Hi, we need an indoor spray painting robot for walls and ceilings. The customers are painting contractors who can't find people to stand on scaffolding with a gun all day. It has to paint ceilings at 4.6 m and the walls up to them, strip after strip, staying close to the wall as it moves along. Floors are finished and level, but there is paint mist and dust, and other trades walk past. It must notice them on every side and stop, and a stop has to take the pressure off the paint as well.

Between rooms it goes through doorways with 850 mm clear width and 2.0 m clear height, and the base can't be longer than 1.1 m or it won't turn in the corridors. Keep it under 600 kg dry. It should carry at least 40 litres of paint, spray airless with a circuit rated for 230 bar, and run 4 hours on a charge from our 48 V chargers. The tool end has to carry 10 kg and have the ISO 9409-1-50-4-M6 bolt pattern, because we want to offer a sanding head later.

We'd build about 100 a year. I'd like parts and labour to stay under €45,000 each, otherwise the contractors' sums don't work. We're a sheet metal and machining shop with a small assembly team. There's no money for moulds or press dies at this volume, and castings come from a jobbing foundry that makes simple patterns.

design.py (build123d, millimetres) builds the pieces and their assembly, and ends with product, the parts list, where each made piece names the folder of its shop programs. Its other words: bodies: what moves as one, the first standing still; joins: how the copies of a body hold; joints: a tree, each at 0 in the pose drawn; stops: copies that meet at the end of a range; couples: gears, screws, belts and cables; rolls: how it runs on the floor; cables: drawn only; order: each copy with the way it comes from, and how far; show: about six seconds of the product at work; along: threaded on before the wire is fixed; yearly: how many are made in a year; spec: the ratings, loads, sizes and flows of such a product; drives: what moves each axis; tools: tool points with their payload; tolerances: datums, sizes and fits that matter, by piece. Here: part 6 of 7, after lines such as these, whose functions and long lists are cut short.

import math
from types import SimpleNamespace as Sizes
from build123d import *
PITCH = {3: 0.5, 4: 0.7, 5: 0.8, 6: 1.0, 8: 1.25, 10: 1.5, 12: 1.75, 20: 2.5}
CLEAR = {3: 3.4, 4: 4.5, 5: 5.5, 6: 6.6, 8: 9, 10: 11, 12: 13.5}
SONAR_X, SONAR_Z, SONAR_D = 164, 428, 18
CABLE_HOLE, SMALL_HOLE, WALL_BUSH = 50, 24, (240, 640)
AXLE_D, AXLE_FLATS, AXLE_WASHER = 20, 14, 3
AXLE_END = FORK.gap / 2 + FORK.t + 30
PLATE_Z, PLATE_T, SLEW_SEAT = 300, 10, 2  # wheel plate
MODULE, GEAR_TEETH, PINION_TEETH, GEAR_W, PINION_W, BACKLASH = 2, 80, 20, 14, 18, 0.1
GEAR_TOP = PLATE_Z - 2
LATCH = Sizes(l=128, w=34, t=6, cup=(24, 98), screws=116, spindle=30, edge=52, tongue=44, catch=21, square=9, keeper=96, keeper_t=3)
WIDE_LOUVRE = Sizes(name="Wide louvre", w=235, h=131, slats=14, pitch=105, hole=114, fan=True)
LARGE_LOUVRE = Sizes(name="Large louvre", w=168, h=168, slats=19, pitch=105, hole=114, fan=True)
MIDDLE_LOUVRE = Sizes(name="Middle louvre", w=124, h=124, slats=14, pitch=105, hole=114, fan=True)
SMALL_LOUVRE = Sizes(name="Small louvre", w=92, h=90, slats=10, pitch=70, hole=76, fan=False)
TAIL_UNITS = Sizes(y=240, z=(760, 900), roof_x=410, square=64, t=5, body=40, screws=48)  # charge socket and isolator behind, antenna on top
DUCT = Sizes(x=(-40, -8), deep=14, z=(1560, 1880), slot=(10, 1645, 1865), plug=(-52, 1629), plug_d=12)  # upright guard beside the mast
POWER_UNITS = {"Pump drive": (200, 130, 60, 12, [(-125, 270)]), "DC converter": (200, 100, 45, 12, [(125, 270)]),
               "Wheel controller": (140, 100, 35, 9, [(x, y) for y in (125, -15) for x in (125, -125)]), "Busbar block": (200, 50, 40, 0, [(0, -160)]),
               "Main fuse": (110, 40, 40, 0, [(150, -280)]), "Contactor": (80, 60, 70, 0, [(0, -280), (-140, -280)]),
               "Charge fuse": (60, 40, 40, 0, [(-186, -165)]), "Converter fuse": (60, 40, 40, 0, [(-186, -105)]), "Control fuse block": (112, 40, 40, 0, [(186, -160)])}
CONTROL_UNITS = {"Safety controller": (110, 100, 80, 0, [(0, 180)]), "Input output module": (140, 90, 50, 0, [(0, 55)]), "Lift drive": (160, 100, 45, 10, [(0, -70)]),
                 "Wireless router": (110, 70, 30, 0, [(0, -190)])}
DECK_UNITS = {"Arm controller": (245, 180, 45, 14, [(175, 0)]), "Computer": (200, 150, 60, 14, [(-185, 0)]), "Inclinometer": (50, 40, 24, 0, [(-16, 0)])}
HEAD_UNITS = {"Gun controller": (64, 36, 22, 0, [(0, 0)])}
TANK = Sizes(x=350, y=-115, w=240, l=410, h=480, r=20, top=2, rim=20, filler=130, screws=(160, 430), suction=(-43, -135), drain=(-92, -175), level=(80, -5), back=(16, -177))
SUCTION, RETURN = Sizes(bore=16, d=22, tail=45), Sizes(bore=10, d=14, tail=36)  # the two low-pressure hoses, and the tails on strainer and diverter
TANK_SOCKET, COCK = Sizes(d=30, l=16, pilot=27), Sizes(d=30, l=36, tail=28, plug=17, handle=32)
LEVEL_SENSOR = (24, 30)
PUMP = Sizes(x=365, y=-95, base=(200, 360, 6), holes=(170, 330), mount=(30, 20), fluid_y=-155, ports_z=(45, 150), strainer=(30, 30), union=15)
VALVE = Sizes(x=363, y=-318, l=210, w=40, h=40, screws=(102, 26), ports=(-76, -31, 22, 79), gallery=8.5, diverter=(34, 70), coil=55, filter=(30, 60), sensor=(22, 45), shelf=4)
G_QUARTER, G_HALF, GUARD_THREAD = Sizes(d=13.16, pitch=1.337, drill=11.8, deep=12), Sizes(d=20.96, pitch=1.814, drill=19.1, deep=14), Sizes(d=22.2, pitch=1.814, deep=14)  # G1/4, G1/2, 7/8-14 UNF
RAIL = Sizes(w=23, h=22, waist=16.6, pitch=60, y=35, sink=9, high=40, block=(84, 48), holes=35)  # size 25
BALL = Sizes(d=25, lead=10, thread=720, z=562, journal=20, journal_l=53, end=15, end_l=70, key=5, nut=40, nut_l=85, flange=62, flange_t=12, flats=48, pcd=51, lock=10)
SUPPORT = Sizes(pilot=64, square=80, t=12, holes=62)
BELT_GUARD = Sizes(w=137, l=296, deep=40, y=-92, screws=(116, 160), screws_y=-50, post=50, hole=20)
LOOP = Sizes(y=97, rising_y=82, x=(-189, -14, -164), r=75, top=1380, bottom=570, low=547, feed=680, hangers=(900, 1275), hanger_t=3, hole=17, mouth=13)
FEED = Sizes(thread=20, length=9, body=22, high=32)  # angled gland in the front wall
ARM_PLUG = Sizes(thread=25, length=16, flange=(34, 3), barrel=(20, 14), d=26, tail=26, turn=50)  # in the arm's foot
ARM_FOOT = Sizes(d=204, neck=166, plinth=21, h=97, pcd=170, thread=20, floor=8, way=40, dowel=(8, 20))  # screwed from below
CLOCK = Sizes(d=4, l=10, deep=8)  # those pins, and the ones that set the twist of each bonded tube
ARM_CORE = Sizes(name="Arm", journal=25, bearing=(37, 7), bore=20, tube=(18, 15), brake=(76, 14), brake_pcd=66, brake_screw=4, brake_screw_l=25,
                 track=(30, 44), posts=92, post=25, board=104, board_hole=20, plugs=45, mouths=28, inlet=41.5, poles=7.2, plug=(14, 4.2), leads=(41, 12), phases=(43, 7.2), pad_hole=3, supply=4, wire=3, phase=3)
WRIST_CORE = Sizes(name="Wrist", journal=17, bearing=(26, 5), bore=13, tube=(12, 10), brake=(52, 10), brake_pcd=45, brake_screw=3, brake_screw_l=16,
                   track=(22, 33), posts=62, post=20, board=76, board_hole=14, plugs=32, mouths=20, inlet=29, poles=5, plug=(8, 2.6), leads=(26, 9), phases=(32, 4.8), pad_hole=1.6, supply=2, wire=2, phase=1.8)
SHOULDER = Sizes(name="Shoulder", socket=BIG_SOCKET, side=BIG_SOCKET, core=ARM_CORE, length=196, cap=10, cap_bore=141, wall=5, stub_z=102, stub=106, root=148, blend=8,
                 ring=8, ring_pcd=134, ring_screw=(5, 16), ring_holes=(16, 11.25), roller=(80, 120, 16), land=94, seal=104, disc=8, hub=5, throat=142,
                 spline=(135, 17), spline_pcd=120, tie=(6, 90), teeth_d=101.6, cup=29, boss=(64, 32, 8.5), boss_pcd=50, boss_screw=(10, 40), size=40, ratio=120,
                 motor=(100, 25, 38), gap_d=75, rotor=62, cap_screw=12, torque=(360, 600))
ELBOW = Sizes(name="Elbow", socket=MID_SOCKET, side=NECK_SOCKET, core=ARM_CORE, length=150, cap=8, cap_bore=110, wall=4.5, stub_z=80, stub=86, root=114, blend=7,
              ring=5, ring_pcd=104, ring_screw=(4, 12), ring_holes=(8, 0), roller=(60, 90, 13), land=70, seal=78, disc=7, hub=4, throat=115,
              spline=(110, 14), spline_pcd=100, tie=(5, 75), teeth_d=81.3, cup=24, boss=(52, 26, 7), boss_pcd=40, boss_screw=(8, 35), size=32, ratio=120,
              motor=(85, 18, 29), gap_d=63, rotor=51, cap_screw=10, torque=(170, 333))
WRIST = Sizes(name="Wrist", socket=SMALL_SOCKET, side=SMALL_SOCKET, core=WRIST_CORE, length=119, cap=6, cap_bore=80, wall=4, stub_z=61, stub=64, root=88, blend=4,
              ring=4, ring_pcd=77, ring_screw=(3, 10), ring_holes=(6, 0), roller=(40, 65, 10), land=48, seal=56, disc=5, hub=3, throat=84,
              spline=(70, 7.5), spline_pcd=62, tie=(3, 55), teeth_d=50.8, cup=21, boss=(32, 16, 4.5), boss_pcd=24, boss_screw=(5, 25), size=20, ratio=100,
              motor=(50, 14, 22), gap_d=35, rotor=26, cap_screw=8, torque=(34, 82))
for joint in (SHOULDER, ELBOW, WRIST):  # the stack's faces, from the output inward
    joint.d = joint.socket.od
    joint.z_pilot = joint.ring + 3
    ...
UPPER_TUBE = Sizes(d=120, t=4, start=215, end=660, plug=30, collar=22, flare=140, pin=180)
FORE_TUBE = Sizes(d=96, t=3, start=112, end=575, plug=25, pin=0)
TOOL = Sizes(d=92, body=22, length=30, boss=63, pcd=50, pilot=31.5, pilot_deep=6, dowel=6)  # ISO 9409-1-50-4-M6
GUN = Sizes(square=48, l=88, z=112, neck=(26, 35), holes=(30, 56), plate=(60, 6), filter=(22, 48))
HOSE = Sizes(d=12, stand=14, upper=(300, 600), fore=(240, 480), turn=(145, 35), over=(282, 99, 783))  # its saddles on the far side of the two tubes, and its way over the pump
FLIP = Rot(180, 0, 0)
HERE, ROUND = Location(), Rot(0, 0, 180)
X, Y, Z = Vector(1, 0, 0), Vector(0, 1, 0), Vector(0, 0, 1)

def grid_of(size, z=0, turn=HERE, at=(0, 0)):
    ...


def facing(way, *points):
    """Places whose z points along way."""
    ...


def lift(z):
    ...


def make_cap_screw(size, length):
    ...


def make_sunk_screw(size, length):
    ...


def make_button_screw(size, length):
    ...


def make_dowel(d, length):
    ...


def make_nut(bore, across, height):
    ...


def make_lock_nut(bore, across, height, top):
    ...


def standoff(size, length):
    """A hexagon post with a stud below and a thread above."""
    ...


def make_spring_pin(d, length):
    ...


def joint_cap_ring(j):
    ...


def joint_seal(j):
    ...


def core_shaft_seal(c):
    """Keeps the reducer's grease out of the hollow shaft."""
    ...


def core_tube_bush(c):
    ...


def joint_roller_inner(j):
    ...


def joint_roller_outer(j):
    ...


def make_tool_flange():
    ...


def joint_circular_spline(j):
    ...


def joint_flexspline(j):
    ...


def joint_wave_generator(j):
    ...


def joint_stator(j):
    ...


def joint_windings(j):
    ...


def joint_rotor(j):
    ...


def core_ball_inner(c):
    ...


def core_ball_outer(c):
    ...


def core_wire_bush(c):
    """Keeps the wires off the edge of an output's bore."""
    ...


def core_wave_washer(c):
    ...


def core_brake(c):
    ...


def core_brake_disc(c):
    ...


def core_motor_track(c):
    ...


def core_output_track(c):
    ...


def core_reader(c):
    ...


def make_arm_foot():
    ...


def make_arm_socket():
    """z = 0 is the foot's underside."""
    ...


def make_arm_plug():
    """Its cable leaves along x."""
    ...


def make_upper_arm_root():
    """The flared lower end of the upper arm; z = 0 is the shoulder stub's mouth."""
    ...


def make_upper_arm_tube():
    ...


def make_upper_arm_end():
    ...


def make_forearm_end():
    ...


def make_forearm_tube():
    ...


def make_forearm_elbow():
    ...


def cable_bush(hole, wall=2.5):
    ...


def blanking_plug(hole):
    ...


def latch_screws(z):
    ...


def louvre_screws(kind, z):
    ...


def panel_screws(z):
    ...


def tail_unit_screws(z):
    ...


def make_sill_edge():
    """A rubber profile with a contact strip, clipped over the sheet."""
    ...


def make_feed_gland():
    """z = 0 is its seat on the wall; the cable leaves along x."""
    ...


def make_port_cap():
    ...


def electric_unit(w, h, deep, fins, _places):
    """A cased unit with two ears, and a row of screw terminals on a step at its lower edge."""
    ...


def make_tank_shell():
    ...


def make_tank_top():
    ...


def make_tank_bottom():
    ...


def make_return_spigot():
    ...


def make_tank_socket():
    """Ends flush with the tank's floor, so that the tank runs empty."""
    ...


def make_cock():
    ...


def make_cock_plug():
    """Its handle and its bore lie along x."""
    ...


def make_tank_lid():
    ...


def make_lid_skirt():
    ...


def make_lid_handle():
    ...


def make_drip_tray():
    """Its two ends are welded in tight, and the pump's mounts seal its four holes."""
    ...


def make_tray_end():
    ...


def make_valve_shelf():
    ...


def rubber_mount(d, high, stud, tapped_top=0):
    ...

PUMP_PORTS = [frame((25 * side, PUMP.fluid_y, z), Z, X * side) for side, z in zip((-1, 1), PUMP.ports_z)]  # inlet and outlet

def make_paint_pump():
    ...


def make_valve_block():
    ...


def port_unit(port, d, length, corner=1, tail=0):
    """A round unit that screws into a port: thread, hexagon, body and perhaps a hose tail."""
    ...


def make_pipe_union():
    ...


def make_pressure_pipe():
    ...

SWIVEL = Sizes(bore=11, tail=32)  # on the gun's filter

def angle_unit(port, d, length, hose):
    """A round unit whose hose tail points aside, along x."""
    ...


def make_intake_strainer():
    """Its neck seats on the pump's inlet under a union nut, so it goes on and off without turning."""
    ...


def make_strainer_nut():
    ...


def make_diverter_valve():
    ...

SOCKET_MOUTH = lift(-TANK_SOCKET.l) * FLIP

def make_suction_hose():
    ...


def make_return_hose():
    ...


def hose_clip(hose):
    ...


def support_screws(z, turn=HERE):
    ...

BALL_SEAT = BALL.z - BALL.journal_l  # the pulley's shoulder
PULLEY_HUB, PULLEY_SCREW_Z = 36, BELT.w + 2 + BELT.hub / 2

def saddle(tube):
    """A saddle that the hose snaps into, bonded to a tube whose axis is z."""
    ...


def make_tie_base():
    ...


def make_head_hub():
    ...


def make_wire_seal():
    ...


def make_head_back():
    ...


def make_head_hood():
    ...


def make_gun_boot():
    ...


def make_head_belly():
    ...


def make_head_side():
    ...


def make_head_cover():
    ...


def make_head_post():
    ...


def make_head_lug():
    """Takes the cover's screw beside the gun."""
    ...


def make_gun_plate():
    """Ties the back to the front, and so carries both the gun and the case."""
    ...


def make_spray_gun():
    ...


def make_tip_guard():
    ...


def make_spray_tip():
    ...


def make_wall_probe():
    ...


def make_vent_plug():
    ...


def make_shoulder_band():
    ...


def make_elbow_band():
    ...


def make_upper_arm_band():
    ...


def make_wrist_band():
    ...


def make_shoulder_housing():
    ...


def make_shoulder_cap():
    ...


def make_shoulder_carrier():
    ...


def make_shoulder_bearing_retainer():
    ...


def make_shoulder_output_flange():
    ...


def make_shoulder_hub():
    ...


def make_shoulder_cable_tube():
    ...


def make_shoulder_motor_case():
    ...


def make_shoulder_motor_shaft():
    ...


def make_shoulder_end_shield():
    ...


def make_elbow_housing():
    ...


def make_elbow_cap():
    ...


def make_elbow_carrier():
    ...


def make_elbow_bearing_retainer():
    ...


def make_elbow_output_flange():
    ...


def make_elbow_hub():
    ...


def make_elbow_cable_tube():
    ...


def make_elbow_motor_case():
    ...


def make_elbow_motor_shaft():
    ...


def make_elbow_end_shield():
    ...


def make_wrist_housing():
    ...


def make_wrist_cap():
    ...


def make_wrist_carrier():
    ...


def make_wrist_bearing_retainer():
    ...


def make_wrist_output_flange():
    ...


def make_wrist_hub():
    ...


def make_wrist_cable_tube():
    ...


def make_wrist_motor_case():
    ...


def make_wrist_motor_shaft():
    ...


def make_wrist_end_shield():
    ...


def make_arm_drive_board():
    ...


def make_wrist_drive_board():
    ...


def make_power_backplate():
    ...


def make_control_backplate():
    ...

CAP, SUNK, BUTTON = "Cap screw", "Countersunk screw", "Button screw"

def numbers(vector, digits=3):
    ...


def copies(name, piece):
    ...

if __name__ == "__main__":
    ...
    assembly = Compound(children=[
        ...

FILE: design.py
        *copies("Power backplate", make_power_backplate()),  # Power backplate
        *copies("Control backplate", make_control_backplate()),  # Control backplate
        *copies("Pump drive", electric_unit(*POWER_UNITS["Pump drive"])),  # Pump drive
        *copies("DC converter", electric_unit(*POWER_UNITS["DC converter"])),  # DC converter
        *copies("Wheel controller", electric_unit(*POWER_UNITS["Wheel controller"])),  # Wheel controller
        *copies("Busbar block", electric_unit(*POWER_UNITS["Busbar block"])),  # Busbar block
        *copies("Main fuse", electric_unit(*POWER_UNITS["Main fuse"])),  # Main fuse
        *copies("Contactor", electric_unit(*POWER_UNITS["Contactor"])),  # Contactor
        *copies("Charge fuse", electric_unit(*POWER_UNITS["Charge fuse"])),  # Charge fuse
        *copies("Converter fuse", electric_unit(*POWER_UNITS["Converter fuse"])),  # Converter fuse
        *copies("Control fuse block", electric_unit(*POWER_UNITS["Control fuse block"])),  # Control fuse block
        *copies("Safety controller", electric_unit(*CONTROL_UNITS["Safety controller"])),  # Safety controller
        *copies("Input output module", electric_unit(*CONTROL_UNITS["Input output module"])),  # Input output module
        *copies("Lift drive", electric_unit(*CONTROL_UNITS["Lift drive"])),  # Lift drive
        *copies("Wireless router", electric_unit(*CONTROL_UNITS["Wireless router"])),  # Wireless router
        *copies("Arm controller", electric_unit(*DECK_UNITS["Arm controller"])),  # Arm controller
        *copies("Computer", electric_unit(*DECK_UNITS["Computer"])),  # Computer
        *copies("Gun controller", electric_unit(*HEAD_UNITS["Gun controller"])),  # Gun controller

        *copies("Inclinometer", electric_unit(*DECK_UNITS["Inclinometer"])),  # Inclinometer
        *copies("Tank shell", make_tank_shell()),  # Tank shell
        *copies("Tank top", make_tank_top()),  # Tank top
        *copies("Tank bottom", make_tank_bottom()),  # Tank bottom
        *copies("Drip tray", make_drip_tray()),  # Drip tray
        *copies("Tray end", make_tray_end()),  # Tray end
        *copies("Tank socket", make_tank_socket()),  # Tank socket
        *copies("Cock", make_cock()),  # Cock
        *copies("Cock plug", make_cock_plug()),  # Cock plug
        *copies("Level sensor", port_unit(G_HALF, *LEVEL_SENSOR)),  # Level sensor
        *copies("Suction hose", make_suction_hose()),  # Suction hose
        *copies("Suction hose clip", hose_clip(SUCTION)),  # Suction hose clip
        *copies("Return spigot", make_return_spigot()),  # Return spigot
        *copies("Return hose", make_return_hose()),  # Return hose
        *copies("Return hose clip", hose_clip(RETURN)),  # Return hose clip
        *copies("Filler seal", cable_bush(TANK.filler)),  # Filler seal
        *copies("Blanking plug", blanking_plug(CABLE_HOLE)),  # Blanking plug
        *copies("Small blanking plug", blanking_plug(DUCT.plug_d)),  # Small blanking plug
        *copies("Port cap", make_port_cap()),  # Port cap
        *copies("Sill edge", make_sill_edge()),  # Sill edge
        *copies("Feed gland", make_feed_gland()),  # Feed gland
        *copies("Feed gland nut", make_nut(FEED.thread, 24, 4)),  # Feed gland nut
        *copies("Tank lid", make_tank_lid()),  # Tank lid
        *copies("Lid skirt", make_lid_skirt()),  # Lid skirt
        *copies("Lid handle", make_lid_handle()),  # Lid handle
        *copies("Tank nut", make_lock_nut(5, 8, 4.7, 6.2)),  # Tank nut
        *copies("Pump mount", rubber_mount(*PUMP.mount, 8, 8)),  # Pump mount
        *copies("Paint pump", make_paint_pump()),  # Paint pump
        *copies("Valve block", make_valve_block()),  # Valve block
        *copies("Valve shelf", make_valve_shelf()),  # Valve shelf
        *copies("Pressure pipe", make_pressure_pipe()),  # Pressure pipe
        *copies("Pipe union", make_pipe_union()),  # Pipe union
        *copies("Port plug", port_unit(G_QUARTER, 0, 0)),  # Port plug
        *copies("Pressure gauge", port_unit(G_QUARTER, 40, 22)),  # Pressure gauge
        *copies("Intake strainer", make_intake_strainer()),  # Intake strainer
        *copies("Strainer nut", make_strainer_nut()),  # Strainer nut
        *copies("Outlet filter", port_unit(G_QUARTER, *VALVE.filter, 2, 16)),  # Outlet filter
        *copies("Accumulator", port_unit(G_QUARTER, 56, 90, 20)),  # Accumulator
        *copies("Pressure transducer", port_unit(G_QUARTER, *VALVE.sensor)),  # Pressure transducer
        *copies("Diverter valve", make_diverter_valve()),  # Diverter valve
        *copies("Upper arm hose saddle", saddle(UPPER_TUBE)),  # Upper arm hose saddle
        *copies("Forearm hose saddle", saddle(FORE_TUBE)),  # Forearm hose saddle
        *copies("Tie base", make_tie_base()),  # Tie base
        *copies("Arm foot", make_arm_foot()),  # Arm foot
        *copies("Arm socket", make_arm_socket()),  # Arm socket
        *copies("Arm socket nut", make_nut(ARM_PLUG.thread, 30, 5)),  # Arm socket nut
        *copies("Arm plug", make_arm_plug()),  # Arm plug
        *copies("Upper arm root", make_upper_arm_root()),  # Upper arm root
        *copies("Upper arm tube", make_upper_arm_tube()),  # Upper arm tube
        *copies("Upper arm end", make_upper_arm_end()),  # Upper arm end
        *copies("Forearm elbow", make_forearm_elbow()),  # Forearm elbow
        *copies("Forearm tube", make_forearm_tube()),  # Forearm tube
        *copies("Forearm end", make_forearm_end()),  # Forearm end
        *copies("Tool flange", make_tool_flange()),  # Tool flange
        *copies("Shoulder band", make_shoulder_band()),  # Shoulder band
        *copies("Elbow band", make_elbow_band()),  # Elbow band
        *copies("Upper arm band", make_upper_arm_band()),  # Upper arm band
        *copies("Wrist band", make_wrist_band()),  # Wrist band
        *copies("Shoulder housing", make_shoulder_housing()),  # Shoulder housing
        *copies("Shoulder cap", make_shoulder_cap()),  # Shoulder cap
        *copies("Shoulder carrier", make_shoulder_carrier()),  # Shoulder carrier
        *copies("Shoulder bearing retainer", make_shoulder_bearing_retainer()),  # Shoulder bearing retainer
        *copies("Shoulder output flange", make_shoulder_output_flange()),  # Shoulder output flange
        *copies("Shoulder hub", make_shoulder_hub()),  # Shoulder hub
        *copies("Shoulder cable tube", make_shoulder_cable_tube()),  # Shoulder cable tube
        *copies("Shoulder motor case", make_shoulder_motor_case()),  # Shoulder motor case
        *copies("Shoulder motor shaft", make_shoulder_motor_shaft()),  # Shoulder motor shaft
        *copies("Shoulder end shield", make_shoulder_end_shield()),  # Shoulder end shield
        *copies("Shoulder circular spline", joint_circular_spline(SHOULDER)),  # Shoulder circular spline
        *copies("Shoulder flexspline", joint_flexspline(SHOULDER)),  # Shoulder flexspline
        *copies("Shoulder wave generator", joint_wave_generator(SHOULDER)),  # Shoulder wave generator
        *copies("Shoulder bearing inner ring", joint_roller_inner(SHOULDER)),  # Shoulder bearing inner ring
        *copies("Shoulder bearing outer ring", joint_roller_outer(SHOULDER)),  # Shoulder bearing outer ring
        *copies("Shoulder stator", joint_stator(SHOULDER)),  # Shoulder stator
        *copies("Shoulder windings", joint_windings(SHOULDER)),  # Shoulder windings
        *copies("Shoulder rotor", joint_rotor(SHOULDER)),  # Shoulder rotor
        *copies("Shoulder lip seal", joint_seal(SHOULDER)),  # Shoulder lip seal
        *copies("Shoulder cap seal", joint_cap_ring(SHOULDER)),  # Shoulder cap seal
        *copies("Elbow housing", make_elbow_housing()),  # Elbow housing
        *copies("Elbow cap", make_elbow_cap()),  # Elbow cap
        *copies("Elbow carrier", make_elbow_carrier()),  # Elbow carrier
        *copies("Elbow bearing retainer", make_elbow_bearing_retainer()),  # Elbow bearing retainer
        *copies("Elbow output flange", make_elbow_output_flange()),  # Elbow output flange
        *copies("Elbow hub", make_elbow_hub()),  # Elbow hub
        *copies("Elbow cable tube", make_elbow_cable_tube()),  # Elbow cable tube
        *copies("Elbow motor case", make_elbow_motor_case()),  # Elbow motor case
        *copies("Elbow motor shaft", make_elbow_motor_shaft()),  # Elbow motor shaft
        *copies("Elbow end shield", make_elbow_end_shield()),  # Elbow end shield
        *copies("Elbow circular spline", joint_circular_spline(ELBOW)),  # Elbow circular spline
        *copies("Elbow flexspline", joint_flexspline(ELBOW)),  # Elbow flexspline
        *copies("Elbow wave generator", joint_wave_generator(ELBOW)),  # Elbow wave generator
        *copies("Elbow bearing inner ring", joint_roller_inner(ELBOW)),  # Elbow bearing inner ring
        *copies("Elbow bearing outer ring", joint_roller_outer(ELBOW)),  # Elbow bearing outer ring
        *copies("Elbow stator", joint_stator(ELBOW)),  # Elbow stator
        *copies("Elbow windings", joint_windings(ELBOW)),  # Elbow windings
        *copies("Elbow rotor", joint_rotor(ELBOW)),  # Elbow rotor
        *copies("Elbow lip seal", joint_seal(ELBOW)),  # Elbow lip seal
        *copies("Elbow cap seal", joint_cap_ring(ELBOW)),  # Elbow cap seal
        *copies("Wrist housing", make_wrist_housing()),  # Wrist housing
        *copies("Wrist cap", make_wrist_cap()),  # Wrist cap
        *copies("Wrist carrier", make_wrist_carrier()),  # Wrist carrier
        *copies("Wrist bearing retainer", make_wrist_bearing_retainer()),  # Wrist bearing retainer
        *copies("Wrist output flange", make_wrist_output_flange()),  # Wrist output flange
        *copies("Wrist hub", make_wrist_hub()),  # Wrist hub
        *copies("Wrist cable tube", make_wrist_cable_tube()),  # Wrist cable tube
        *copies("Wrist motor case", make_wrist_motor_case()),  # Wrist motor case
        *copies("Wrist motor shaft", make_wrist_motor_shaft()),  # Wrist motor shaft
        *copies("Wrist end shield", make_wrist_end_shield()),  # Wrist end shield
        *copies("Wrist circular spline", joint_circular_spline(WRIST)),  # Wrist circular spline
        *copies("Wrist flexspline", joint_flexspline(WRIST)),  # Wrist flexspline
        *copies("Wrist wave generator", joint_wave_generator(WRIST)),  # Wrist wave generator
        *copies("Wrist bearing inner ring", joint_roller_inner(WRIST)),  # Wrist bearing inner ring
        *copies("Wrist bearing outer ring", joint_roller_outer(WRIST)),  # Wrist bearing outer ring
        *copies("Wrist stator", joint_stator(WRIST)),  # Wrist stator
        *copies("Wrist windings", joint_windings(WRIST)),  # Wrist windings
        *copies("Wrist rotor", joint_rotor(WRIST)),  # Wrist rotor
        *copies("Wrist lip seal", joint_seal(WRIST)),  # Wrist lip seal
        *copies("Wrist cap seal", joint_cap_ring(WRIST)),  # Wrist cap seal
        *copies("Arm ball bearing inner ring", core_ball_inner(ARM_CORE)),  # Arm ball bearing inner ring
        *copies("Arm ball bearing outer ring", core_ball_outer(ARM_CORE)),  # Arm ball bearing outer ring
        *copies("Arm wave washer", core_wave_washer(ARM_CORE)),  # Arm wave washer
        *copies("Arm brake", core_brake(ARM_CORE)),  # Arm brake
        *copies("Arm brake disc", core_brake_disc(ARM_CORE)),  # Arm brake disc
        *copies("Arm wire bush", core_wire_bush(ARM_CORE)),  # Arm wire bush
        *copies("Arm shaft seal", core_shaft_seal(ARM_CORE)),  # Arm shaft seal
        *copies("Arm motor encoder ring", core_motor_track(ARM_CORE)),  # Arm motor encoder ring
        *copies("Arm output encoder ring", core_output_track(ARM_CORE)),  # Arm output encoder ring
        *copies("Arm encoder reader", core_reader(ARM_CORE)),  # Arm encoder reader
        *copies("Arm tube bush", core_tube_bush(ARM_CORE)),  # Arm tube bush
        *copies("Arm board post", standoff(3, ARM_CORE.post)),  # Arm board post
        *copies("Arm drive board", make_arm_drive_board()),  # Arm drive board
        *copies("Wrist ball bearing inner ring", core_ball_inner(WRIST_CORE)),  # Wrist ball bearing inner ring
        *copies("Wrist ball bearing outer ring", core_ball_outer(WRIST_CORE)),  # Wrist ball bearing outer ring
        *copies("Wrist wave washer", core_wave_washer(WRIST_CORE)),  # Wrist wave washer
        *copies("Wrist brake", core_brake(WRIST_CORE)),  # Wrist brake
        *copies("Wrist brake disc", core_brake_disc(WRIST_CORE)),  # Wrist brake disc
        *copies("Wrist wire bush", core_wire_bush(WRIST_CORE)),  # Wrist wire bush
        *copies("Wrist shaft seal", core_shaft_seal(WRIST_CORE)),  # Wrist shaft seal
        *copies("Wrist motor encoder ring", core_motor_track(WRIST_CORE)),  # Wrist motor encoder ring
        *copies("Wrist output encoder ring", core_output_track(WRIST_CORE)),  # Wrist output encoder ring
        *copies("Wrist encoder reader", core_reader(WRIST_CORE)),  # Wrist encoder reader
        *copies("Wrist tube bush", core_tube_bush(WRIST_CORE)),  # Wrist tube bush
        *copies("Wrist board post", standoff(3, WRIST_CORE.post)),  # Wrist board post
        *copies("Wrist drive board", make_wrist_drive_board()),  # Wrist drive board
        *copies("Head hub", make_head_hub()),  # Head hub
        *copies("Head back", make_head_back()),  # Head back
        *copies("Gun plate", make_gun_plate()),  # Gun plate
        *copies("Head post", make_head_post()),  # Head post
        *copies("Head lug", make_head_lug()),  # Head lug
        *copies("Head side", make_head_side()),  # Head side
        *copies("Head hood", make_head_hood()),  # Head hood
        *copies("Head belly", make_head_belly()),  # Head belly
        *copies("Head cover", make_head_cover()),  # Head cover
        *copies("Gun boot", make_gun_boot()),  # Gun boot
        *copies("Foot dowel", make_dowel(*ARM_FOOT.dowel)),  # Foot dowel
        *copies("Clocking pin", make_spring_pin(CLOCK.d, CLOCK.l)),  # Clocking pin
        *copies("Head dowel", make_dowel(TOOL.dowel, 26)),  # Head dowel
        *copies("Hanger bush", cable_bush(LOOP.hole)),  # Hanger bush
        *copies("Hose bush", cable_bush(SMALL_HOLE, (SMALL_HOLE - HOSE.d) / 2)),  # Hose bush
        *copies("Small cable bush", cable_bush(SMALL_HOLE)),  # Small cable bush
        *copies("Vent plug", make_vent_plug()),  # Vent plug
        *copies("Vent plug nut", make_nut(12, 15, 3)),  # Vent plug nut
        *copies("Drain valve", blanking_plug(CLEAR[4])),  # Drain valve
        *copies("Wire seal", make_wire_seal()),  # Wire seal
        *copies("Wall probe", make_wall_probe()),  # Wall probe
        *copies("Spray gun", make_spray_gun()),  # Spray gun
        *copies("Gun filter", angle_unit(G_QUARTER, *GUN.filter, SWIVEL)),  # Gun filter
        *copies("Tip guard", make_tip_guard()),  # Tip guard
        *copies("Spray tip", make_spray_tip()),  # Spray tip
        *copies("Button screw M4x6", make_button_screw(4, 6)),  # Button screw M4x6
        *copies("Button screw M4x8", make_button_screw(4, 8)),  # Button screw M4x8
        *copies("Button screw M4x10", make_button_screw(4, 10)),  # Button screw M4x10
        *copies("Button screw M5x8", make_button_screw(5, 8)),  # Button screw M5x8
        *copies("Button screw M5x10", make_button_screw(5, 10)),  # Button screw M5x10
        *copies("Button screw M5x12", make_button_screw(5, 12)),  # Button screw M5x12
        *copies("Button screw M6x10", make_button_screw(6, 10)),  # Button screw M6x10
        *copies("Button screw M6x12", make_button_screw(6, 12)),  # Button screw M6x12
        *copies("Button screw M8x40", make_button_screw(8, 40)),  # Button screw M8x40
        *copies("Cap screw M3x6", make_cap_screw(3, 6)),  # Cap screw M3x6
        *copies("Cap screw M3x8", make_cap_screw(3, 8)),  # Cap screw M3x8
        *copies("Cap screw M3x10", make_cap_screw(3, 10)),  # Cap screw M3x10
        *copies("Cap screw M3x12", make_cap_screw(3, 12)),  # Cap screw M3x12
        *copies("Cap screw M3x16", make_cap_screw(3, 16)),  # Cap screw M3x16
        *copies("Cap screw M3x55", make_cap_screw(3, 55)),  # Cap screw M3x55
        *copies("Cap screw M4x8", make_cap_screw(4, 8)),  # Cap screw M4x8
        *copies("Cap screw M4x10", make_cap_screw(4, 10)),  # Cap screw M4x10
        *copies("Cap screw M4x25", make_cap_screw(4, 25)),  # Cap screw M4x25
        *copies("Cap screw M5x12", make_cap_screw(5, 12)),  # Cap screw M5x12
        *copies("Cap screw M5x16", make_cap_screw(5, 16)),  # Cap screw M5x16
        *copies("Cap screw M5x20", make_cap_screw(5, 20)),  # Cap screw M5x20
        *copies("Cap screw M5x25", make_cap_screw(5, 25)),  # Cap screw M5x25
        *copies("Cap screw M5x35", make_cap_screw(5, 35)),  # Cap screw M5x35
        *copies("Cap screw M5x55", make_cap_screw(5, 55)),  # Cap screw M5x55
        *copies("Cap screw M5x75", make_cap_screw(5, 75)),  # Cap screw M5x75
        *copies("Cap screw M6x12", make_cap_screw(6, 12)),  # Cap screw M6x12
        *copies("Cap screw M6x14", make_cap_screw(6, 14)),  # Cap screw M6x14
        *copies("Cap screw M6x16", make_cap_screw(6, 16)),  # Cap screw M6x16
        *copies("Cap screw M6x20", make_cap_screw(6, 20)),  # Cap screw M6x20
        *copies("Cap screw M6x25", make_cap_screw(6, 25)),  # Cap screw M6x25
        *copies("Cap screw M6x35", make_cap_screw(6, 35)),  # Cap screw M6x35
        *copies("Cap screw M6x45", make_cap_screw(6, 45)),  # Cap screw M6x45
        *copies("Cap screw M6x90", make_cap_screw(6, 90)),  # Cap screw M6x90
        *copies("Cap screw M8x16", make_cap_screw(8, 16)),  # Cap screw M8x16
        *copies("Cap screw M8x20", make_cap_screw(8, 20)),  # Cap screw M8x20
        *copies("Cap screw M8x25", make_cap_screw(8, 25)),  # Cap screw M8x25
        *copies("Cap screw M8x30", make_cap_screw(8, 30)),  # Cap screw M8x30
        *copies("Cap screw M8x35", make_cap_screw(8, 35)),  # Cap screw M8x35
        *copies("Cap screw M10x35", make_cap_screw(10, 35)),  # Cap screw M10x35
        *copies("Cap screw M10x40", make_cap_screw(10, 40)),  # Cap screw M10x40
        *copies("Countersunk screw M3x8", make_sunk_screw(3, 8)),  # Countersunk screw M3x8
        *copies("Countersunk screw M3x10", make_sunk_screw(3, 10)),  # Countersunk screw M3x10
        *copies("Countersunk screw M4x12", make_sunk_screw(4, 12)),  # Countersunk screw M4x12
        *copies("Countersunk screw M5x12", make_sunk_screw(5, 12)),  # Countersunk screw M5x12
        *copies("Countersunk screw M5x16", make_sunk_screw(5, 16)),  # Countersunk screw M5x16
        *copies("Countersunk screw M6x16", make_sunk_screw(6, 16)),  # Countersunk screw M6x16
        *copies("Countersunk screw M8x20", make_sunk_screw(8, 20)),  # Countersunk screw M8x20
        *copies("Countersunk screw M10x30", make_sunk_screw(10, 30)),  # Countersunk screw M10x30
    ])


def made(folder, material, finish, **more):
    return {"folder": folder, "material": material, "finish": finish, **more}


def bought(name, material, finish, grams, **more):
    return {"bought": name, "material": material, "finish": finish, "grams": grams, **more}


def thread(size, place, depth, pitch=None, male=False):
    return {"male": male, "d": size, "pitch": pitch or PITCH[size], "from": numbers(place.position), "to": numbers((place * lift(-depth)).position)}


def port(kind, place=HERE, male=False):
    return thread(kind.d, place, kind.deep - 2 * male, kind.pitch, male)


def post_threads(size, length):
    return [thread(size, HERE, 2 * size, male=True), thread(size, lift(length), 2 * size + 1)]


STEEL, THIN_STEEL, C45, STAINLESS = "mild steel S235", "steel DC01", "steel C45", "stainless steel 304"
ALU, THIN_ALU, STRONG_ALU, CAST = "aluminium 6061-T6", "aluminium 5052-H32", "aluminium 7075-T6", "aluminium A356"
TEAL, GREY, GREY_RUBBER, BRONZE, BLACK, DARK = "#00a8a2 paint", "#aab6c4 paint", "#aab6c4 rubber", "#4a423c paint", "#161616 paint", "#3a3f44 paint"
STANDARD = {CAP: "ISO4762", SUNK: "ISO10642", BUTTON: "ISO7380"}
PIECES = {
    "Bay floor": made("bay_floor", STEEL, TEAL),
    "Battery skid": made("battery_skid", STEEL, TEAL),
    "Bulkhead": made("bulkhead", STEEL, TEAL),
    "Wheel plate": made("wheel_plate", STEEL, TEAL),
    "Scanner hanger": made("scanner_hanger", STEEL, TEAL),
    "Band wall": made("band_wall", STEEL, TEAL),
    "Ledge": made("ledge", STEEL, TEAL),
    "Waist wall": made("waist_wall", STEEL, TEAL),
    "Rear waist wall": made("rear_waist_wall", STEEL, TEAL),
    "Cross beam": made("cross_beam", STEEL, TEAL),
    "Deck post": made("deck_post", STEEL, TEAL),
    "Hinge lug": made("hinge_lug", STEEL, TEAL),
    "Latch keeper": made("latch_keeper", STEEL, TEAL),
    "Deck": made("deck", STEEL, TEAL),
    "Deck lug": made("deck_lug", STEEL, TEAL),
    "Skirt rim": made("skirt_rim", STEEL, TEAL),
    "Skirt": made("skirt", THIN_STEEL, TEAL),
    "Hatch": made("hatch", THIN_ALU, TEAL),
    "Battery": bought("lithium iron phosphate battery 48 V 100 Ah, with protection board and thermistors", "steel", "#30343a paint", 43000),
    "Laser scanner": bought("navigation laser scanner 270 degrees, 24 V, 25 m, Ethernet", "plastic", "black plastic", 170),
    "Safety scanner": bought("safety laser scanner 270 degrees, 24 V, 4 m protective field, two safety outputs", "plastic", "black plastic", 250),
    "Sonar": bought("ultrasonic sensor M18 x 1, 24 V", "plastic", "black plastic", 22, threads=[thread(SONAR_D, HERE, 30, 1, male=True)]),
    "Sonar nut": bought("lock nut M18 x 1", "brass", "nickel", 7, threads=[thread(SONAR_D, lift(4), 4, 1)]),
    "Cable bush": bought("rubber cable bush for a 50 mm hole", "rubber", "black rubber", 5),
    "Steering gear": made("steering_gear", C45, "blackened steel"),
    "Steering pinion": made("steering_pinion", C45, "blackened steel"),
    "Fork crown": made("fork_crown", STEEL, BLACK),
    "Fork cheek": made("fork_cheek", "structural steel S355", BLACK),
    "Cable strap": made("cable_strap", STEEL, "zinc steel"),
    "Steering cable bush": bought("rubber cable bush for a 30 mm hole", "rubber", "black rubber", 3),
    "Steering bearing outer ring": bought("crossed roller slewing ring, bore 55, outside 120, counterbored for 8 M5 in each ring", "steel", "steel", 590),
    "Steering bearing inner ring": bought("crossed roller slewing ring, bore 55, outside 120, counterbored for 8 M5 in each ring", "steel", "steel", 340),
    "Hub drive axle": bought("hub drive 260 x 70, 48 V 400 W servo motor with encoder, 40:1 planetary gearbox and spring brake 0.5 N m", "steel", "zinc steel", 3450, threads=[thread(AXLE_D, turn * lift(AXLE_END), 36, male=True) for turn in (HERE, FLIP)]),
    "Wheel hub": bought("hub drive 260 x 70, 48 V 400 W servo motor with encoder, 40:1 planetary gearbox and spring brake 0.5 N m", "aluminium", BLACK, 2200),
    "Tyre": bought("hub drive 260 x 70, 48 V 400 W servo motor with encoder, 40:1 planetary gearbox and spring brake 0.5 N m", "rubber", "black rubber", 1400),
    "Axle nut": {"bought": "ISO7040 M20"},
    "Axle washer": {"bought": "ISO7089 M20"},
    "Steering motor": bought("servo motor 48 V 200 W with absolute encoder and 30:1 planetary gearbox", "aluminium", BLACK, 1900),
    "Steering motor shaft": bought("servo motor 48 V 200 W with absolute encoder and 30:1 planetary gearbox", "steel", "steel", 70, threads=[thread(5, lift(GEAR_TOP - PINION_W + 0.5 - PLATE_Z - PLATE_T) * FLIP, 13)]),
    "Pinion washer": bought("large washer M5, 20 x 1.2", "steel", "zinc steel", 2.7),
    "Mast foot": made("mast_foot", STEEL, DARK),
    "Fixed mast": made("fixed_mast", STEEL, DARK),
    "Mast rib": made("mast_rib", STEEL, DARK),
    "Middle mast": made("middle_mast", STEEL, DARK),
    "Stage sole": made("stage_sole", STEEL, DARK),
    "Idler axle": made("idler_axle", STEEL, DARK),
    "Sensor flag": made("sensor_flag", STEEL, DARK),
    "Hood post": made("hood_post", STEEL, DARK),
    "Carriage column": made("carriage_column", ALU, TEAL),
    "Carriage pad": made("carriage_pad", ALU, TEAL),
    "End stop": made("end_stop", ALU, "aluminium"),
    "Chain anchor": made("chain_anchor", STEEL, "zinc steel"),
    "Anchor shim": made("anchor_shim", STEEL, "zinc steel"),
    "Tension bush": made("tension_bush", STEEL, "zinc steel"),
    "Servo plate": made("servo_plate", ALU, "aluminium"),
    "Guide rail": bought("profile rail size 25, 980 long", "steel", "steel", 3140),
    "Rail pin": bought("dowel pin ISO 8734 6 m6 x 12", "steel", "steel", 2.6),
    "Guide block": bought("profile rail carriage size 25, 27 kN", "steel", "steel", 510, threads=[thread(6, place, 8) for place in grid_of((RAIL.holes, RAIL.holes), RAIL.high)]),
    "Ball screw": bought("ball screw and nut 25 x 10, thread 720 long", "steel", "steel", 2800, threads=[thread(BALL.journal, lift(BALL_SEAT + BALL.lock + 1), BALL.lock + 1, 1, male=True)]),
    "Ball nut": bought("ball screw and nut 25 x 10, thread 720 long", "steel", "steel", 572),
    "Screw support": bought("fixed support unit 20, flanged, with two angular contact bearings", "steel", "blackened steel", 700, threads=[thread(6, place, SUPPORT.t) for place in support_screws(SUPPORT.t)]),
    "Support sleeve": bought("fixed support unit 20, flanged, with two angular contact bearings", "steel", "steel", 280),
    "Lock nut": bought("lock nut M20 x 1", "steel", "blackened steel", 35, threads=[thread(BALL.journal, lift(BALL.lock), BALL.lock, 1)]),
    "Stage buffer": bought("polyurethane buffer 20 x 43, M6 stud", "rubber", "black rubber", 22, threads=[thread(6, HERE, 12, male=True)]),
    "Lift servo": bought("servo motor 80 flange, 48 V 750 W, with 4 N m brake and absolute encoder", "aluminium", BLACK, 3300),
    "Lift servo shaft": bought("servo motor 80 flange, 48 V 750 W, with 4 N m brake and absolute encoder", "steel", "steel", 110),
    "Large pulley": bought("toothed pulley HTD 5M without flanges, 60 teeth, 15 mm belt, bore 15, keyway, hub 36", "aluminium", "aluminium", 350, threads=[thread(5, facing(X, (PULLEY_HUB / 2, 0, PULLEY_SCREW_Z))[0], 6)]),
    "Small pulley": bought("flanged toothed pulley HTD 5M, 30 teeth, 15 mm belt, bore 19, keyway, hub 36", "aluminium", "aluminium", 90, threads=[thread(5, facing(X, (PULLEY_HUB / 2, 0, PULLEY_SCREW_Z))[0], 6)]),
    "Set screw": {"bought": "ISO4026 M5x6"},
    "Belt guard": made("belt_guard", THIN_ALU, "aluminium"),
    "Brake plate": made("brake_plate", STEEL, "zinc steel"),
    "Screw brake": bought("spring-applied brake 94 x 30, 24 V, 8 N m, bore 15 with keyway, with encoder", "steel", "zinc steel", 1050),
    "Screw brake disc": bought("spring-applied brake 94 x 30, 24 V, 8 N m, bore 15 with keyway, with encoder", "steel", "steel", 150),
    "Guard post": bought("hexagon standoff M5 x 50, male and female", "steel", "zinc steel", 21, threads=post_threads(5, BELT_GUARD.post)),
    "Lift belt": bought("timing belt HTD 5M, 15 wide, endless, 600 long, 120 teeth", "rubber", "black rubber", 31, flexible=True),
    "Idler sprocket": bought("idler sprocket 08B-1, 18 teeth, with ball bearing 17", "steel", "steel", 210),
    "Idler bearing ring": bought("idler sprocket 08B-1, 18 teeth, with ball bearing 17", "steel", "steel", 28),
    "Idler washer": bought("large washer M6, 22 x 1.6", "steel", "zinc steel", 4.3),
    "Tension washer": bought("large washer M8, 24 x 2", "steel", "zinc steel", 6.2),
    "Lift chain": bought("roller chain 08B-1, simplex, 190 pitches", "steel", "blackened steel", 1680),
    "Anchor link": bought("connecting link 08B-1 with two extended hardened pins", "hardened steel", "blackened steel", 9),
    "Limit sensor": bought("inductive limit sensor 24 V, 4 mm", "plastic", "black plastic", 20),
    "Mast hood": made("mast_hood", THIN_STEEL, TEAL),
    "Mast hood back": made("mast_hood_back", THIN_STEEL, TEAL),
    "Mast hood side": made("mast_hood_side", THIN_STEEL, TEAL),
    "Mast apron": made("mast_apron", THIN_STEEL, TEAL),
    "Front wall": made("front_wall", THIN_STEEL, TEAL),
    "Tall shell": made("tall_shell", THIN_STEEL, TEAL),
    "Tall rear wall": made("tall_rear_wall", THIN_STEEL, TEAL),
    "Mast guard": made("mast_guard", THIN_STEEL, TEAL),
    "Well wall": made("well_wall", THIN_STEEL, TEAL),
    "Well cover": made("well_cover", THIN_STEEL, TEAL),
    "Partition": made("partition", THIN_STEEL, TEAL),
    "Side panel": made("side_panel", THIN_STEEL, TEAL),
    "Box wall": made("box_wall", THIN_STEEL, TEAL),
    "Box lid": made("box_lid", THIN_STEEL, TEAL),
    "Box corner": made("box_corner", THIN_STEEL, TEAL),
    "Control door": made("control_door", THIN_STEEL, TEAL),
    "Button recess": made("button_recess", THIN_STEEL, TEAL),
    "Paint door": made("paint_door", THIN_STEEL, TEAL),
    "Tall door": made("tall_door", THIN_STEEL, TEAL),
    "Box door": made("box_door", THIN_STEEL, TEAL),
    "Paint roof": made("paint_roof", STEEL, TEAL),
    "Backplate stud": made("backplate_stud", STEEL, TEAL),
    "Loop hanger": made("loop_hanger", STEEL, TEAL),
    "Bracket back": made("bracket_back", STEEL, TEAL),
    "Bracket top": made("bracket_top", STEEL, TEAL),
    "Bracket rib": made("bracket_rib", STEEL, TEAL),
    "Bracket web": made("bracket_web", STEEL, TEAL),
    "Bracket nose": made("bracket_nose", STEEL, TEAL),
    "Hinge pin": bought("slotted spring pin ISO 8752 5 x 12", "spring steel", "blackened steel", 1.1),
    "Hinge washer": {"bought": "NYLON M5"},
    "Latch": bought("flush quarter-turn cabinet latch 128 x 34, with key and detent", "zinc", BLACK, 190, threads=[thread(4, place, 5.2) for place in latch_screws(0)]),
    "Latch spindle": bought("flush quarter-turn cabinet latch 128 x 34, with key and detent", "zinc", "chrome", 28, threads=[thread(6, lift(-LATCH.catch - 2.8) * FLIP, 12)]),
    "Latch tongue": bought("latch tongue 44, square 9", "steel", "zinc steel", 22),
    "Latch pad": bought("self-adhesive foam tape 9 x 3, 90 long", "foam", "black rubber", 0.4),
    "Hatch pad": bought("self-adhesive foam tape 9 x 3, 276 long", "foam", "black rubber", 1.2),
    "Middle louvre": bought("filter louvre 124 x 124, with mat and four brass inserts M4", "ABS", "white plastic", 70, threads=[thread(4, place, 5.4) for place in louvre_screws(MIDDLE_LOUVRE, 0)]),
    "Wide louvre": bought("filter louvre 235 x 131, with mat and four brass inserts M4", "ABS", "white plastic", 150, threads=[thread(4, place, 5.4) for place in louvre_screws(WIDE_LOUVRE, 0)]),
    "Large louvre": bought("filter louvre 168 x 168, with mat and four brass inserts M4", "ABS", "white plastic", 135, threads=[thread(4, place, 5.4) for place in louvre_screws(LARGE_LOUVRE, 0)]),
    "Small louvre": bought("filter louvre 92 x 90, with mat and four brass inserts M4", "ABS", "white plastic", 42, threads=[thread(4, place, 5.4) for place in louvre_screws(SMALL_LOUVRE, 0)]),
    "Fan": bought("axial fan 120 x 120 x 25, 24 V 4 W", "plastic", "black plastic", 150),
    "Touch panel": bought("touch panel 4.3 inch, 24 V, with two brass inserts M4", "plastic", "white plastic", 270, threads=[thread(4, place, 5.4) for place in panel_screws(0)]),
    "Touch screen": bought("touch panel 4.3 inch, 24 V, with two brass inserts M4", "glass", "#a9a6ac paint", 20),
    "Selector bezel": bought("key selector switch head 22 mm, 2 positions", "plastic", "black plastic", 16, threads=[thread(22, HERE, 16, 1, male=True)]),
    "Selector key": bought("key selector switch head 22 mm, 2 positions", "brass", "chrome", 22),
    "Start button bezel": bought("push button head 22 mm, green, lit 24 V", "plastic", "black plastic", 16, threads=[thread(22, HERE, 16, 1, male=True)]),
    "Start button": bought("push button head 22 mm, green, lit 24 V", "plastic", "#9df0a0 plastic", 4),
    "Halt button bezel": bought("push button head 22 mm, red, lit 24 V", "plastic", "black plastic", 16, threads=[thread(22, HERE, 16, 1, male=True)]),
    "Halt button": bought("push button head 22 mm, red, lit 24 V", "plastic", "#f0605a plastic", 4),
    "Emergency stop button": bought("emergency stop head 22 mm, 45 mm mushroom, twist release", "plastic", "#d01818 plastic", 55, threads=[thread(22, HERE, 16, 1, male=True)]),
    "Contact block": bought("contact block with ring nut 22 mm, 2 contacts, 24 V 6 A", "plastic", "dark grey plastic", 45, threads=[thread(22, HERE, 16, 1)]),
    "Charge socket": bought("flush charge socket 48 V 50 A, with flap and brass inserts", "plastic", "black plastic", 160, threads=[thread(4, place, TAIL_UNITS.t) for place in tail_unit_screws(0)]),
    "Battery isolator": bought("key-operated battery isolator switch 48 V 200 A, with brass inserts", "plastic", "black plastic", 220, threads=[thread(4, place, TAIL_UNITS.t) for place in tail_unit_screws(0)]),
    "Antenna": bought("flat antenna 2.4 and 5 GHz, with brass inserts", "plastic", "black plastic", 130, threads=[thread(4, place, TAIL_UNITS.t) for place in tail_unit_screws(0)]),
    "Power backplate": made("power_backplate", THIN_ALU, "aluminium"),
    "Control backplate": made("control_backplate", THIN_ALU, "aluminium"),
    "Pump drive": bought("brushless motor drive 48 V 60 A, CAN", "aluminium", BLACK, 1400),
    "DC converter": bought("DC converter 48 V to 24 V, 500 W", "aluminium", "aluminium", 900),
    "Wheel controller": bought("two-channel servo drive 48 V, 2 x 30 A, brake output, CAN", "aluminium", "#2a5fa8 paint", 480),
    "Busbar block": bought("two-pole distribution block 200 A with branch fuses", "plastic", "dark grey plastic", 520),
    "Main fuse": bought("fuse 150 A 58 V in its holder", "plastic", "black plastic", 170),
    "Contactor": bought("contactor 48 V 200 A with precharge, 24 V coil", "plastic", "black plastic", 430),
    "Charge fuse": bought("fuse 63 A 58 V in its holder", "plastic", "black plastic", 70),
    "Converter fuse": bought("fuse 20 A 58 V in its holder", "plastic", "black plastic", 70),
    "Control fuse block": bought("two-pole fuse block 24 V, six ways, 5 A each", "plastic", "black plastic", 140),
    "Safety controller": bought("two-channel safety controller 24 V", "plastic", "#e8c51c plastic", 450),
    "Input output module": bought("input and output module 24 V, CAN", "plastic", "light grey plastic", 330),
    "Lift drive": bought("servo drive 48 V 25 A, 60 A peak, brake output, CAN", "aluminium", "#2a5fa8 paint", 650),
    "Wireless router": bought("wireless router 24 V", "aluminium", BLACK, 240),
    "Arm controller": bought("arm controller 48 V 40 A with brake chopper, CAN", "aluminium", "aluminium", 2100),
    "Computer": bought("fanless industrial computer 24 V 60 W", "aluminium", BLACK, 1700),
    "Gun controller": bought("input and output node 48 V, CAN, with 24 V solenoid output", "plastic", "dark grey plastic", 70),
    "Inclinometer": bought("two-axis inclinometer 24 V, CAN", "aluminium", "aluminium", 100),
    "Tank shell": made("tank_shell", STAINLESS, "stainless steel"),
    "Tank top": made("tank_top", STAINLESS, "stainless steel"),
    "Tank bottom": made("tank_bottom", STAINLESS, "stainless steel"),
    "Drip tray": made("drip_tray", STAINLESS, "stainless steel"),
    "Tray end": made("tray_end", STAINLESS, "stainless steel"),
    "Tank socket": made("tank_socket", STAINLESS, "stainless steel", threads=[thread(G_HALF.d, SOCKET_MOUTH, TANK_SOCKET.l + TANK.top, G_HALF.pitch)]),
    "Cock": bought("plug cock G1/2 with hose tail 16, PTFE sleeve", "stainless steel", "stainless steel", 190, threads=[port(G_HALF, male=True)]),

    "Cock plug": bought("plug cock G1/2 with hose tail 16, PTFE sleeve", "stainless steel", "#c0281e paint", 40),
    "Level sensor": bought("hydrostatic level sensor G1/2, flush diaphragm, 100 mbar, 24 V", "stainless steel", "stainless steel", 130, threads=[port(G_HALF, male=True)]),
    "Suction hose": bought("EPDM suction hose 16 x 22", "rubber EPDM", "black rubber", 45),
    "Suction hose clip": bought("worm drive hose clip 16 to 25, 9 wide", "stainless steel", "stainless steel", 11),
    "Return spigot": made("return_spigot", STAINLESS, "stainless steel"),
    "Return hose": bought("EPDM hose 10 x 14", "rubber EPDM", "black rubber", 26),
    "Return hose clip": bought("worm drive hose clip 10 to 16, 9 wide", "stainless steel", "stainless steel", 11),
    "Filler seal": bought("EPDM edge seal for a 130 mm hole", "rubber EPDM", "black rubber", 15),
    "Blanking plug": bought("rubber blanking plug for a 50 mm hole", "rubber", "black rubber", 14),
    "Small blanking plug": bought("rubber blanking plug for a 12 mm hole", "rubber", "black rubber", 1.1),
    "Port cap": bought("rubber blanking plug for a 30 x 18 hole", "rubber", "black rubber", 4),
    "Sill edge": bought("safety sensing edge 10 x 24, 210 long, clip-on EPDM profile with 8k2 contact strip", "rubber EPDM", "#00a8a2 rubber", 45),
    "Feed gland": bought("angled cable gland M20 x 1.5, 90 degrees", "brass", "nickel", 70, threads=[thread(FEED.thread, HERE, FEED.length, 1.5, male=True)]),
    "Feed gland nut": bought("lock nut M20 x 1.5", "brass", "nickel", 6, threads=[thread(FEED.thread, lift(4), 4, 1.5)]),
    "Tank lid": made("tank_lid", STAINLESS, TEAL),
    "Lid skirt": made("lid_skirt", STAINLESS, TEAL),
    "Lid handle": made("lid_handle", STAINLESS, TEAL),
    "Tank nut": {"bought": "ISO7040 M5"},
    "Pump mount": bought("rubber buffer mount 30 x 20 M6, stud and tapped hole", "rubber", "black rubber", 32, threads=[thread(6, HERE, 8, male=True), thread(6, lift(PUMP.mount[1]), 8)]),
    "Paint pump": bought("airless piston pump with brushless motor 48 V 1.8 kW, 3.5 L/min, 230 bar", "aluminium", "#2a5fa8 paint", 17000, threads=[port(G_HALF, PUMP_PORTS[0] * lift(G_HALF.deep - 2), male=True)]),
    "Valve block": made("valve_block", ALU, "aluminium"),
    "Valve shelf": made("valve_shelf", STAINLESS, "stainless steel"),
    "Pressure pipe": made("pressure_pipe", STAINLESS, "stainless steel"),
    "Pipe union": bought("cutting ring stud union G1/4 for 10 mm pipe, 315 bar", "stainless steel", "stainless steel", 45, threads=[port(G_QUARTER, male=True)]),
    "Port plug": bought("screw plug G1/4, 400 bar", "stainless steel", "stainless steel", 25, threads=[port(G_QUARTER, male=True)]),
    "Pressure gauge": bought("pressure gauge 40, 0 to 315 bar, G1/4 behind, with diaphragm seal", "stainless steel", "stainless steel", 110, threads=[port(G_QUARTER, male=True)]),
    "Intake strainer": bought("angle intake strainer, 30 mesh, with union nut G1/2 and hose tail 16", "stainless steel", "stainless steel", 170),
    "Strainer nut": bought("angle intake strainer, 30 mesh, with union nut G1/2 and hose tail 16", "stainless steel", "stainless steel", 40, threads=[thread(G_HALF.d, FLIP, G_HALF.deep - 3, G_HALF.pitch)]),
    "Outlet filter": bought("line filter G1/4, 60 mesh, 250 bar", "stainless steel", "stainless steel", 260, threads=[port(G_QUARTER, male=True)]),
    "Accumulator": bought("diaphragm accumulator 0.1 L G1/4, 250 bar", "steel", BLACK, 700, threads=[port(G_QUARTER, male=True)]),
    "Pressure transducer": bought("pressure transducer G1/4, 250 bar, 24 V", "stainless steel", "stainless steel", 80, threads=[port(G_QUARTER, male=True)]),
    "Diverter valve": bought("solenoid diverter valve G1/4, 250 bar, with swivelling tail, open without power, with relief set at 200 bar that passes 3.5 L/min below 220 bar, and hand release, 24 V 18 W", "stainless steel", BLACK, 480, threads=[port(G_QUARTER, male=True)]),
    "Upper arm hose saddle": bought("open snap-in hose saddle 14 for a 120 tube", "PA6", "white plastic", 8),
    "Forearm hose saddle": bought("open snap-in hose saddle 14 for a 96 tube", "PA6", "white plastic", 8),
    "Tie base": bought("adhesive cable tie base for a 120 tube", "PA6", "white plastic", 1.2),
    "Arm foot": made("arm_foot", ALU, GREY),
    "Arm socket": bought("bulkhead socket M25 x 1.5, push-pull, 2 x 50 A and a CAN pair", "brass", "nickel", 60, threads=[thread(ARM_PLUG.thread, lift(ARM_PLUG.length), ARM_PLUG.length, 1.5, male=True)]),
    "Arm socket nut": bought("lock nut M25 x 1.5", "brass", "nickel", 12, threads=[thread(ARM_PLUG.thread, lift(5), 5, 1.5)]),
    "Arm plug": bought("angled cable plug, push-pull, 2 x 50 A and a CAN pair", "brass", "nickel", 95),
    "Upper arm root": made("upper_arm_root", ALU, GREY),
    "Upper arm tube": made("upper_arm_tube", ALU, GREY),
    "Upper arm end": made("upper_arm_end", ALU, GREY),
    "Forearm elbow": made("forearm_elbow", CAST, GREY),
    "Forearm tube": made("forearm_tube", ALU, GREY),
    "Forearm end": made("forearm_end", ALU, GREY),
    "Tool flange": made("tool_flange", ALU, BRONZE),
    "Shoulder band": made("shoulder_band", "rubber EPDM", GREY_RUBBER),
    "Elbow band": made("elbow_band", "rubber EPDM", GREY_RUBBER),
    "Upper arm band": made("upper_arm_band", "rubber EPDM", GREY_RUBBER),
    "Wrist band": made("wrist_band", "rubber EPDM", GREY_RUBBER),
    "Shoulder housing": made("shoulder_housing", CAST, GREY),
    "Shoulder cap": made("shoulder_cap", ALU, GREY),
    "Shoulder carrier": made("shoulder_carrier", ALU, "aluminium"),
    "Shoulder bearing retainer": made("shoulder_bearing_retainer", C45, "blackened steel"),
    "Shoulder output flange": made("shoulder_output_flange", STRONG_ALU, "aluminium"),
    "Shoulder hub": made("shoulder_hub", STRONG_ALU, "aluminium"),
    "Shoulder cable tube": made("shoulder_cable_tube", STAINLESS, "stainless steel"),
    "Shoulder motor case": made("shoulder_motor_case", ALU, "aluminium"),
    "Shoulder motor shaft": made("shoulder_motor_shaft", C45, "steel"),
    "Shoulder end shield": made("shoulder_end_shield", ALU, "aluminium"),
    "Shoulder circular spline": bought("strain wave reducer, high-torque cup set size 40, 120:1, 382 N m", "steel", "steel", 850),
    "Shoulder flexspline": bought("strain wave reducer, high-torque cup set size 40, 120:1, 382 N m", "steel", "steel", 340),
    "Shoulder wave generator": bought("strain wave reducer, high-torque cup set size 40, 120:1, 382 N m", "steel", "steel", 510),
    "Shoulder bearing inner ring": bought("crossed roller bearing 80 x 120 x 16", "steel", "steel", 310),
    "Shoulder bearing outer ring": bought("crossed roller bearing 80 x 120 x 16", "steel", "steel", 390),
    "Shoulder stator": bought("frameless motor 100 x 25, 48 V 1 kW", "steel", "blackened steel", 270),
    "Shoulder windings": bought("frameless motor 100 x 25, 48 V 1 kW", "copper", "copper", 90),
    "Shoulder rotor": bought("frameless motor 100 x 25, 48 V 1 kW", "steel", "nickel", 290),
    "Shoulder lip seal": bought("lip seal 94 x 104 x 3.5, NBR", "rubber NBR", "black rubber", 9),
    "Shoulder cap seal": {"bought": "ORING 138x1.5"},
    "Elbow housing": made("elbow_housing", CAST, GREY),
    "Elbow cap": made("elbow_cap", ALU, GREY),
    "Elbow carrier": made("elbow_carrier", ALU, "aluminium"),
    "Elbow bearing retainer": made("elbow_bearing_retainer", ALU, "aluminium"),
    "Elbow output flange": made("elbow_output_flange", STRONG_ALU, "aluminium"),
    "Elbow hub": made("elbow_hub", STRONG_ALU, "aluminium"),
    "Elbow cable tube": made("elbow_cable_tube", STAINLESS, "stainless steel"),
    "Elbow motor case": made("elbow_motor_case", ALU, "aluminium"),
    "Elbow motor shaft": made("elbow_motor_shaft", C45, "steel"),
    "Elbow end shield": made("elbow_end_shield", ALU, "aluminium"),
    "Elbow circular spline": bought("strain wave reducer, high-torque cup set size 32, 120:1, 178 N m", "steel", "steel", 445),
    "Elbow flexspline": bought("strain wave reducer, high-torque cup set size 32, 120:1, 178 N m", "steel", "steel", 178),
    "Elbow wave generator": bought("strain wave reducer, high-torque cup set size 32, 120:1, 178 N m", "steel", "steel", 267),
    "Elbow bearing inner ring": bought("crossed roller bearing 60 x 90 x 13", "steel", "steel", 130),
    "Elbow bearing outer ring": bought("crossed roller bearing 60 x 90 x 13", "steel", "steel", 170),
    "Elbow stator": bought("frameless motor 85 x 18, 48 V 600 W", "steel", "blackened steel", 180),
    "Elbow windings": bought("frameless motor 85 x 18, 48 V 600 W", "copper", "copper", 55),
    "Elbow rotor": bought("frameless motor 85 x 18, 48 V 600 W", "steel", "nickel", 190),
    "Elbow lip seal": bought("lip seal 70 x 78 x 3.5, NBR", "rubber NBR", "black rubber", 6),
    "Elbow cap seal": {"bought": "ORING 107x1.5"},
    "Wrist housing": made("wrist_housing", CAST, GREY),
    "Wrist cap": made("wrist_cap", ALU, GREY),
    "Wrist carrier": made("wrist_carrier", ALU, "aluminium"),
    "Wrist bearing retainer": made("wrist_bearing_retainer", ALU, "aluminium"),
    "Wrist output flange": made("wrist_output_flange", STRONG_ALU, "aluminium"),
    "Wrist hub": made("wrist_hub", STRONG_ALU, "aluminium"),
    "Wrist cable tube": made("wrist_cable_tube", STAINLESS, "stainless steel"),
    "Wrist motor case": made("wrist_motor_case", ALU, "aluminium"),
    "Wrist motor shaft": made("wrist_motor_shaft", C45, "steel"),
    "Wrist end shield": made("wrist_end_shield", ALU, "aluminium"),
    "Wrist circular spline": bought("strain wave reducer, cup set size 20, 100:1", "steel", "steel", 130),
    "Wrist flexspline": bought("strain wave reducer, cup set size 20, 100:1", "steel", "steel", 56),
    "Wrist wave generator": bought("strain wave reducer, cup set size 20, 100:1", "steel", "steel", 84),
    "Wrist bearing inner ring": bought("crossed roller bearing 40 x 65 x 10", "steel", "steel", 65),
    "Wrist bearing outer ring": bought("crossed roller bearing 40 x 65 x 10", "steel", "steel", 85),
    "Wrist stator": bought("frameless motor 50 x 14, 48 V 200 W", "steel", "blackened steel", 60),
    "Wrist windings": bought("frameless motor 50 x 14, 48 V 200 W", "copper", "copper", 15),
    "Wrist rotor": bought("frameless motor 50 x 14, 48 V 200 W", "steel", "nickel", 45),
    "Wrist lip seal": bought("lip seal 48 x 56 x 3.5, NBR", "rubber NBR", "black rubber", 4),
    "Wrist cap seal": {"bought": "ORING 77x1.5"},
    "Arm ball bearing inner ring": {"bought": "BEARING 6805"},
    "Arm ball bearing outer ring": {"bought": "BEARING 6805"},
    "Arm wave washer": bought("wave washer 32.5 x 36.6 for a 6805 bearing", "spring steel", "steel", 0.8),
    "Arm brake": bought("spring-applied hollow brake 76, 48 V, 4 N m", "steel", "zinc steel", 290),
    "Arm brake disc": bought("spring-applied hollow brake 76, 48 V, 4 N m", "steel", "blackened steel", 40),
    "Arm wire bush": bought("rubber cable bush for a 15 mm hole", "rubber", "black rubber", 0.4),
    "Arm shaft seal": bought("lip seal 18 x 24 x 3, NBR", "rubber NBR", "black rubber", 0.7),
    "Arm motor encoder ring": bought("absolute dual magnetic ring encoder 44, 19 bit", "steel", "blackened steel", 28),
    "Arm output encoder ring": bought("absolute dual magnetic ring encoder 44, 19 bit", "steel", "blackened steel", 9),
    "Arm encoder reader": bought("absolute dual magnetic ring encoder 44, 19 bit", "plastic", "black plastic", 14),
    "Arm tube bush": bought("polymer plain bearing 18 x 20 x 3", "POM", "white plastic", 0.25),
    "Arm board post": bought("hexagon standoff M3 x 25, male and female", "brass", "brass", 5, threads=post_threads(3, ARM_CORE.post)),
    "Arm drive board": made("arm_drive_board", "FR4", "green"),
    "Wrist ball bearing inner ring": {"bought": "BEARING 6803"},
    "Wrist ball bearing outer ring": {"bought": "BEARING 6803"},
    "Wrist wave washer": bought("wave washer 21.5 x 25.6 for a 6803 bearing", "spring steel", "steel", 0.6),
    "Wrist brake": bought("spring-applied hollow brake 52, 48 V, 0.6 N m", "steel", "zinc steel", 90),
    "Wrist brake disc": bought("spring-applied hollow brake 52, 48 V, 0.6 N m", "steel", "blackened steel", 15),
    "Wrist wire bush": bought("rubber cable bush for a 10 mm hole", "rubber", "black rubber", 0.3),
    "Wrist shaft seal": bought("lip seal 12 x 16 x 3, NBR", "rubber NBR", "black rubber", 0.3),
    "Wrist motor encoder ring": bought("absolute dual magnetic ring encoder 33, 19 bit", "steel", "blackened steel", 14),
    "Wrist output encoder ring": bought("absolute dual magnetic ring encoder 33, 19 bit", "steel", "blackened steel", 5),
    "Wrist encoder reader": bought("absolute dual magnetic ring encoder 33, 19 bit", "plastic", "black plastic", 7),
    "Wrist tube bush": bought("polymer plain bearing 12 x 14 x 3", "POM", "white plastic", 0.17),
    "Wrist board post": bought("hexagon standoff M3 x 20, male and female", "brass", "brass", 4, threads=post_threads(3, WRIST_CORE.post)),
    "Wrist drive board": made("wrist_drive_board", "FR4", "green"),
    "Head hub": made("head_hub", ALU, BRONZE),
    "Head back": made("head_back", ALU, TEAL),
    "Gun plate": made("gun_plate", ALU, TEAL),
    "Head post": made("head_post", ALU, TEAL),
    "Head lug": made("head_lug", ALU, TEAL),
    "Head side": made("head_side", THIN_ALU, TEAL),
    "Head hood": made("head_hood", THIN_ALU, TEAL),
    "Head belly": made("head_belly", THIN_ALU, TEAL),
    "Head cover": made("head_cover", THIN_ALU, TEAL),
    "Gun boot": made("gun_boot", "rubber EPDM", "black rubber"),
    "Foot dowel": bought("grooved pin ISO 8745 8 x 20, grooved over half its length", "steel", "steel", 7.8),
    "Clocking pin": bought("slotted spring pin ISO 8752 4 x 10", "spring steel", "blackened steel", 0.6),
    "Head dowel": {"bought": "ISO2338 6x26"},
    "Hanger bush": bought("slit rubber clamp bush for a 17 mm hole and a 12 mm hose", "rubber", "black rubber", 1.5),
    "Hose bush": bought("slit rubber clamp bush for a 24 mm hole and a 12 mm hose", "rubber", "black rubber", 4),
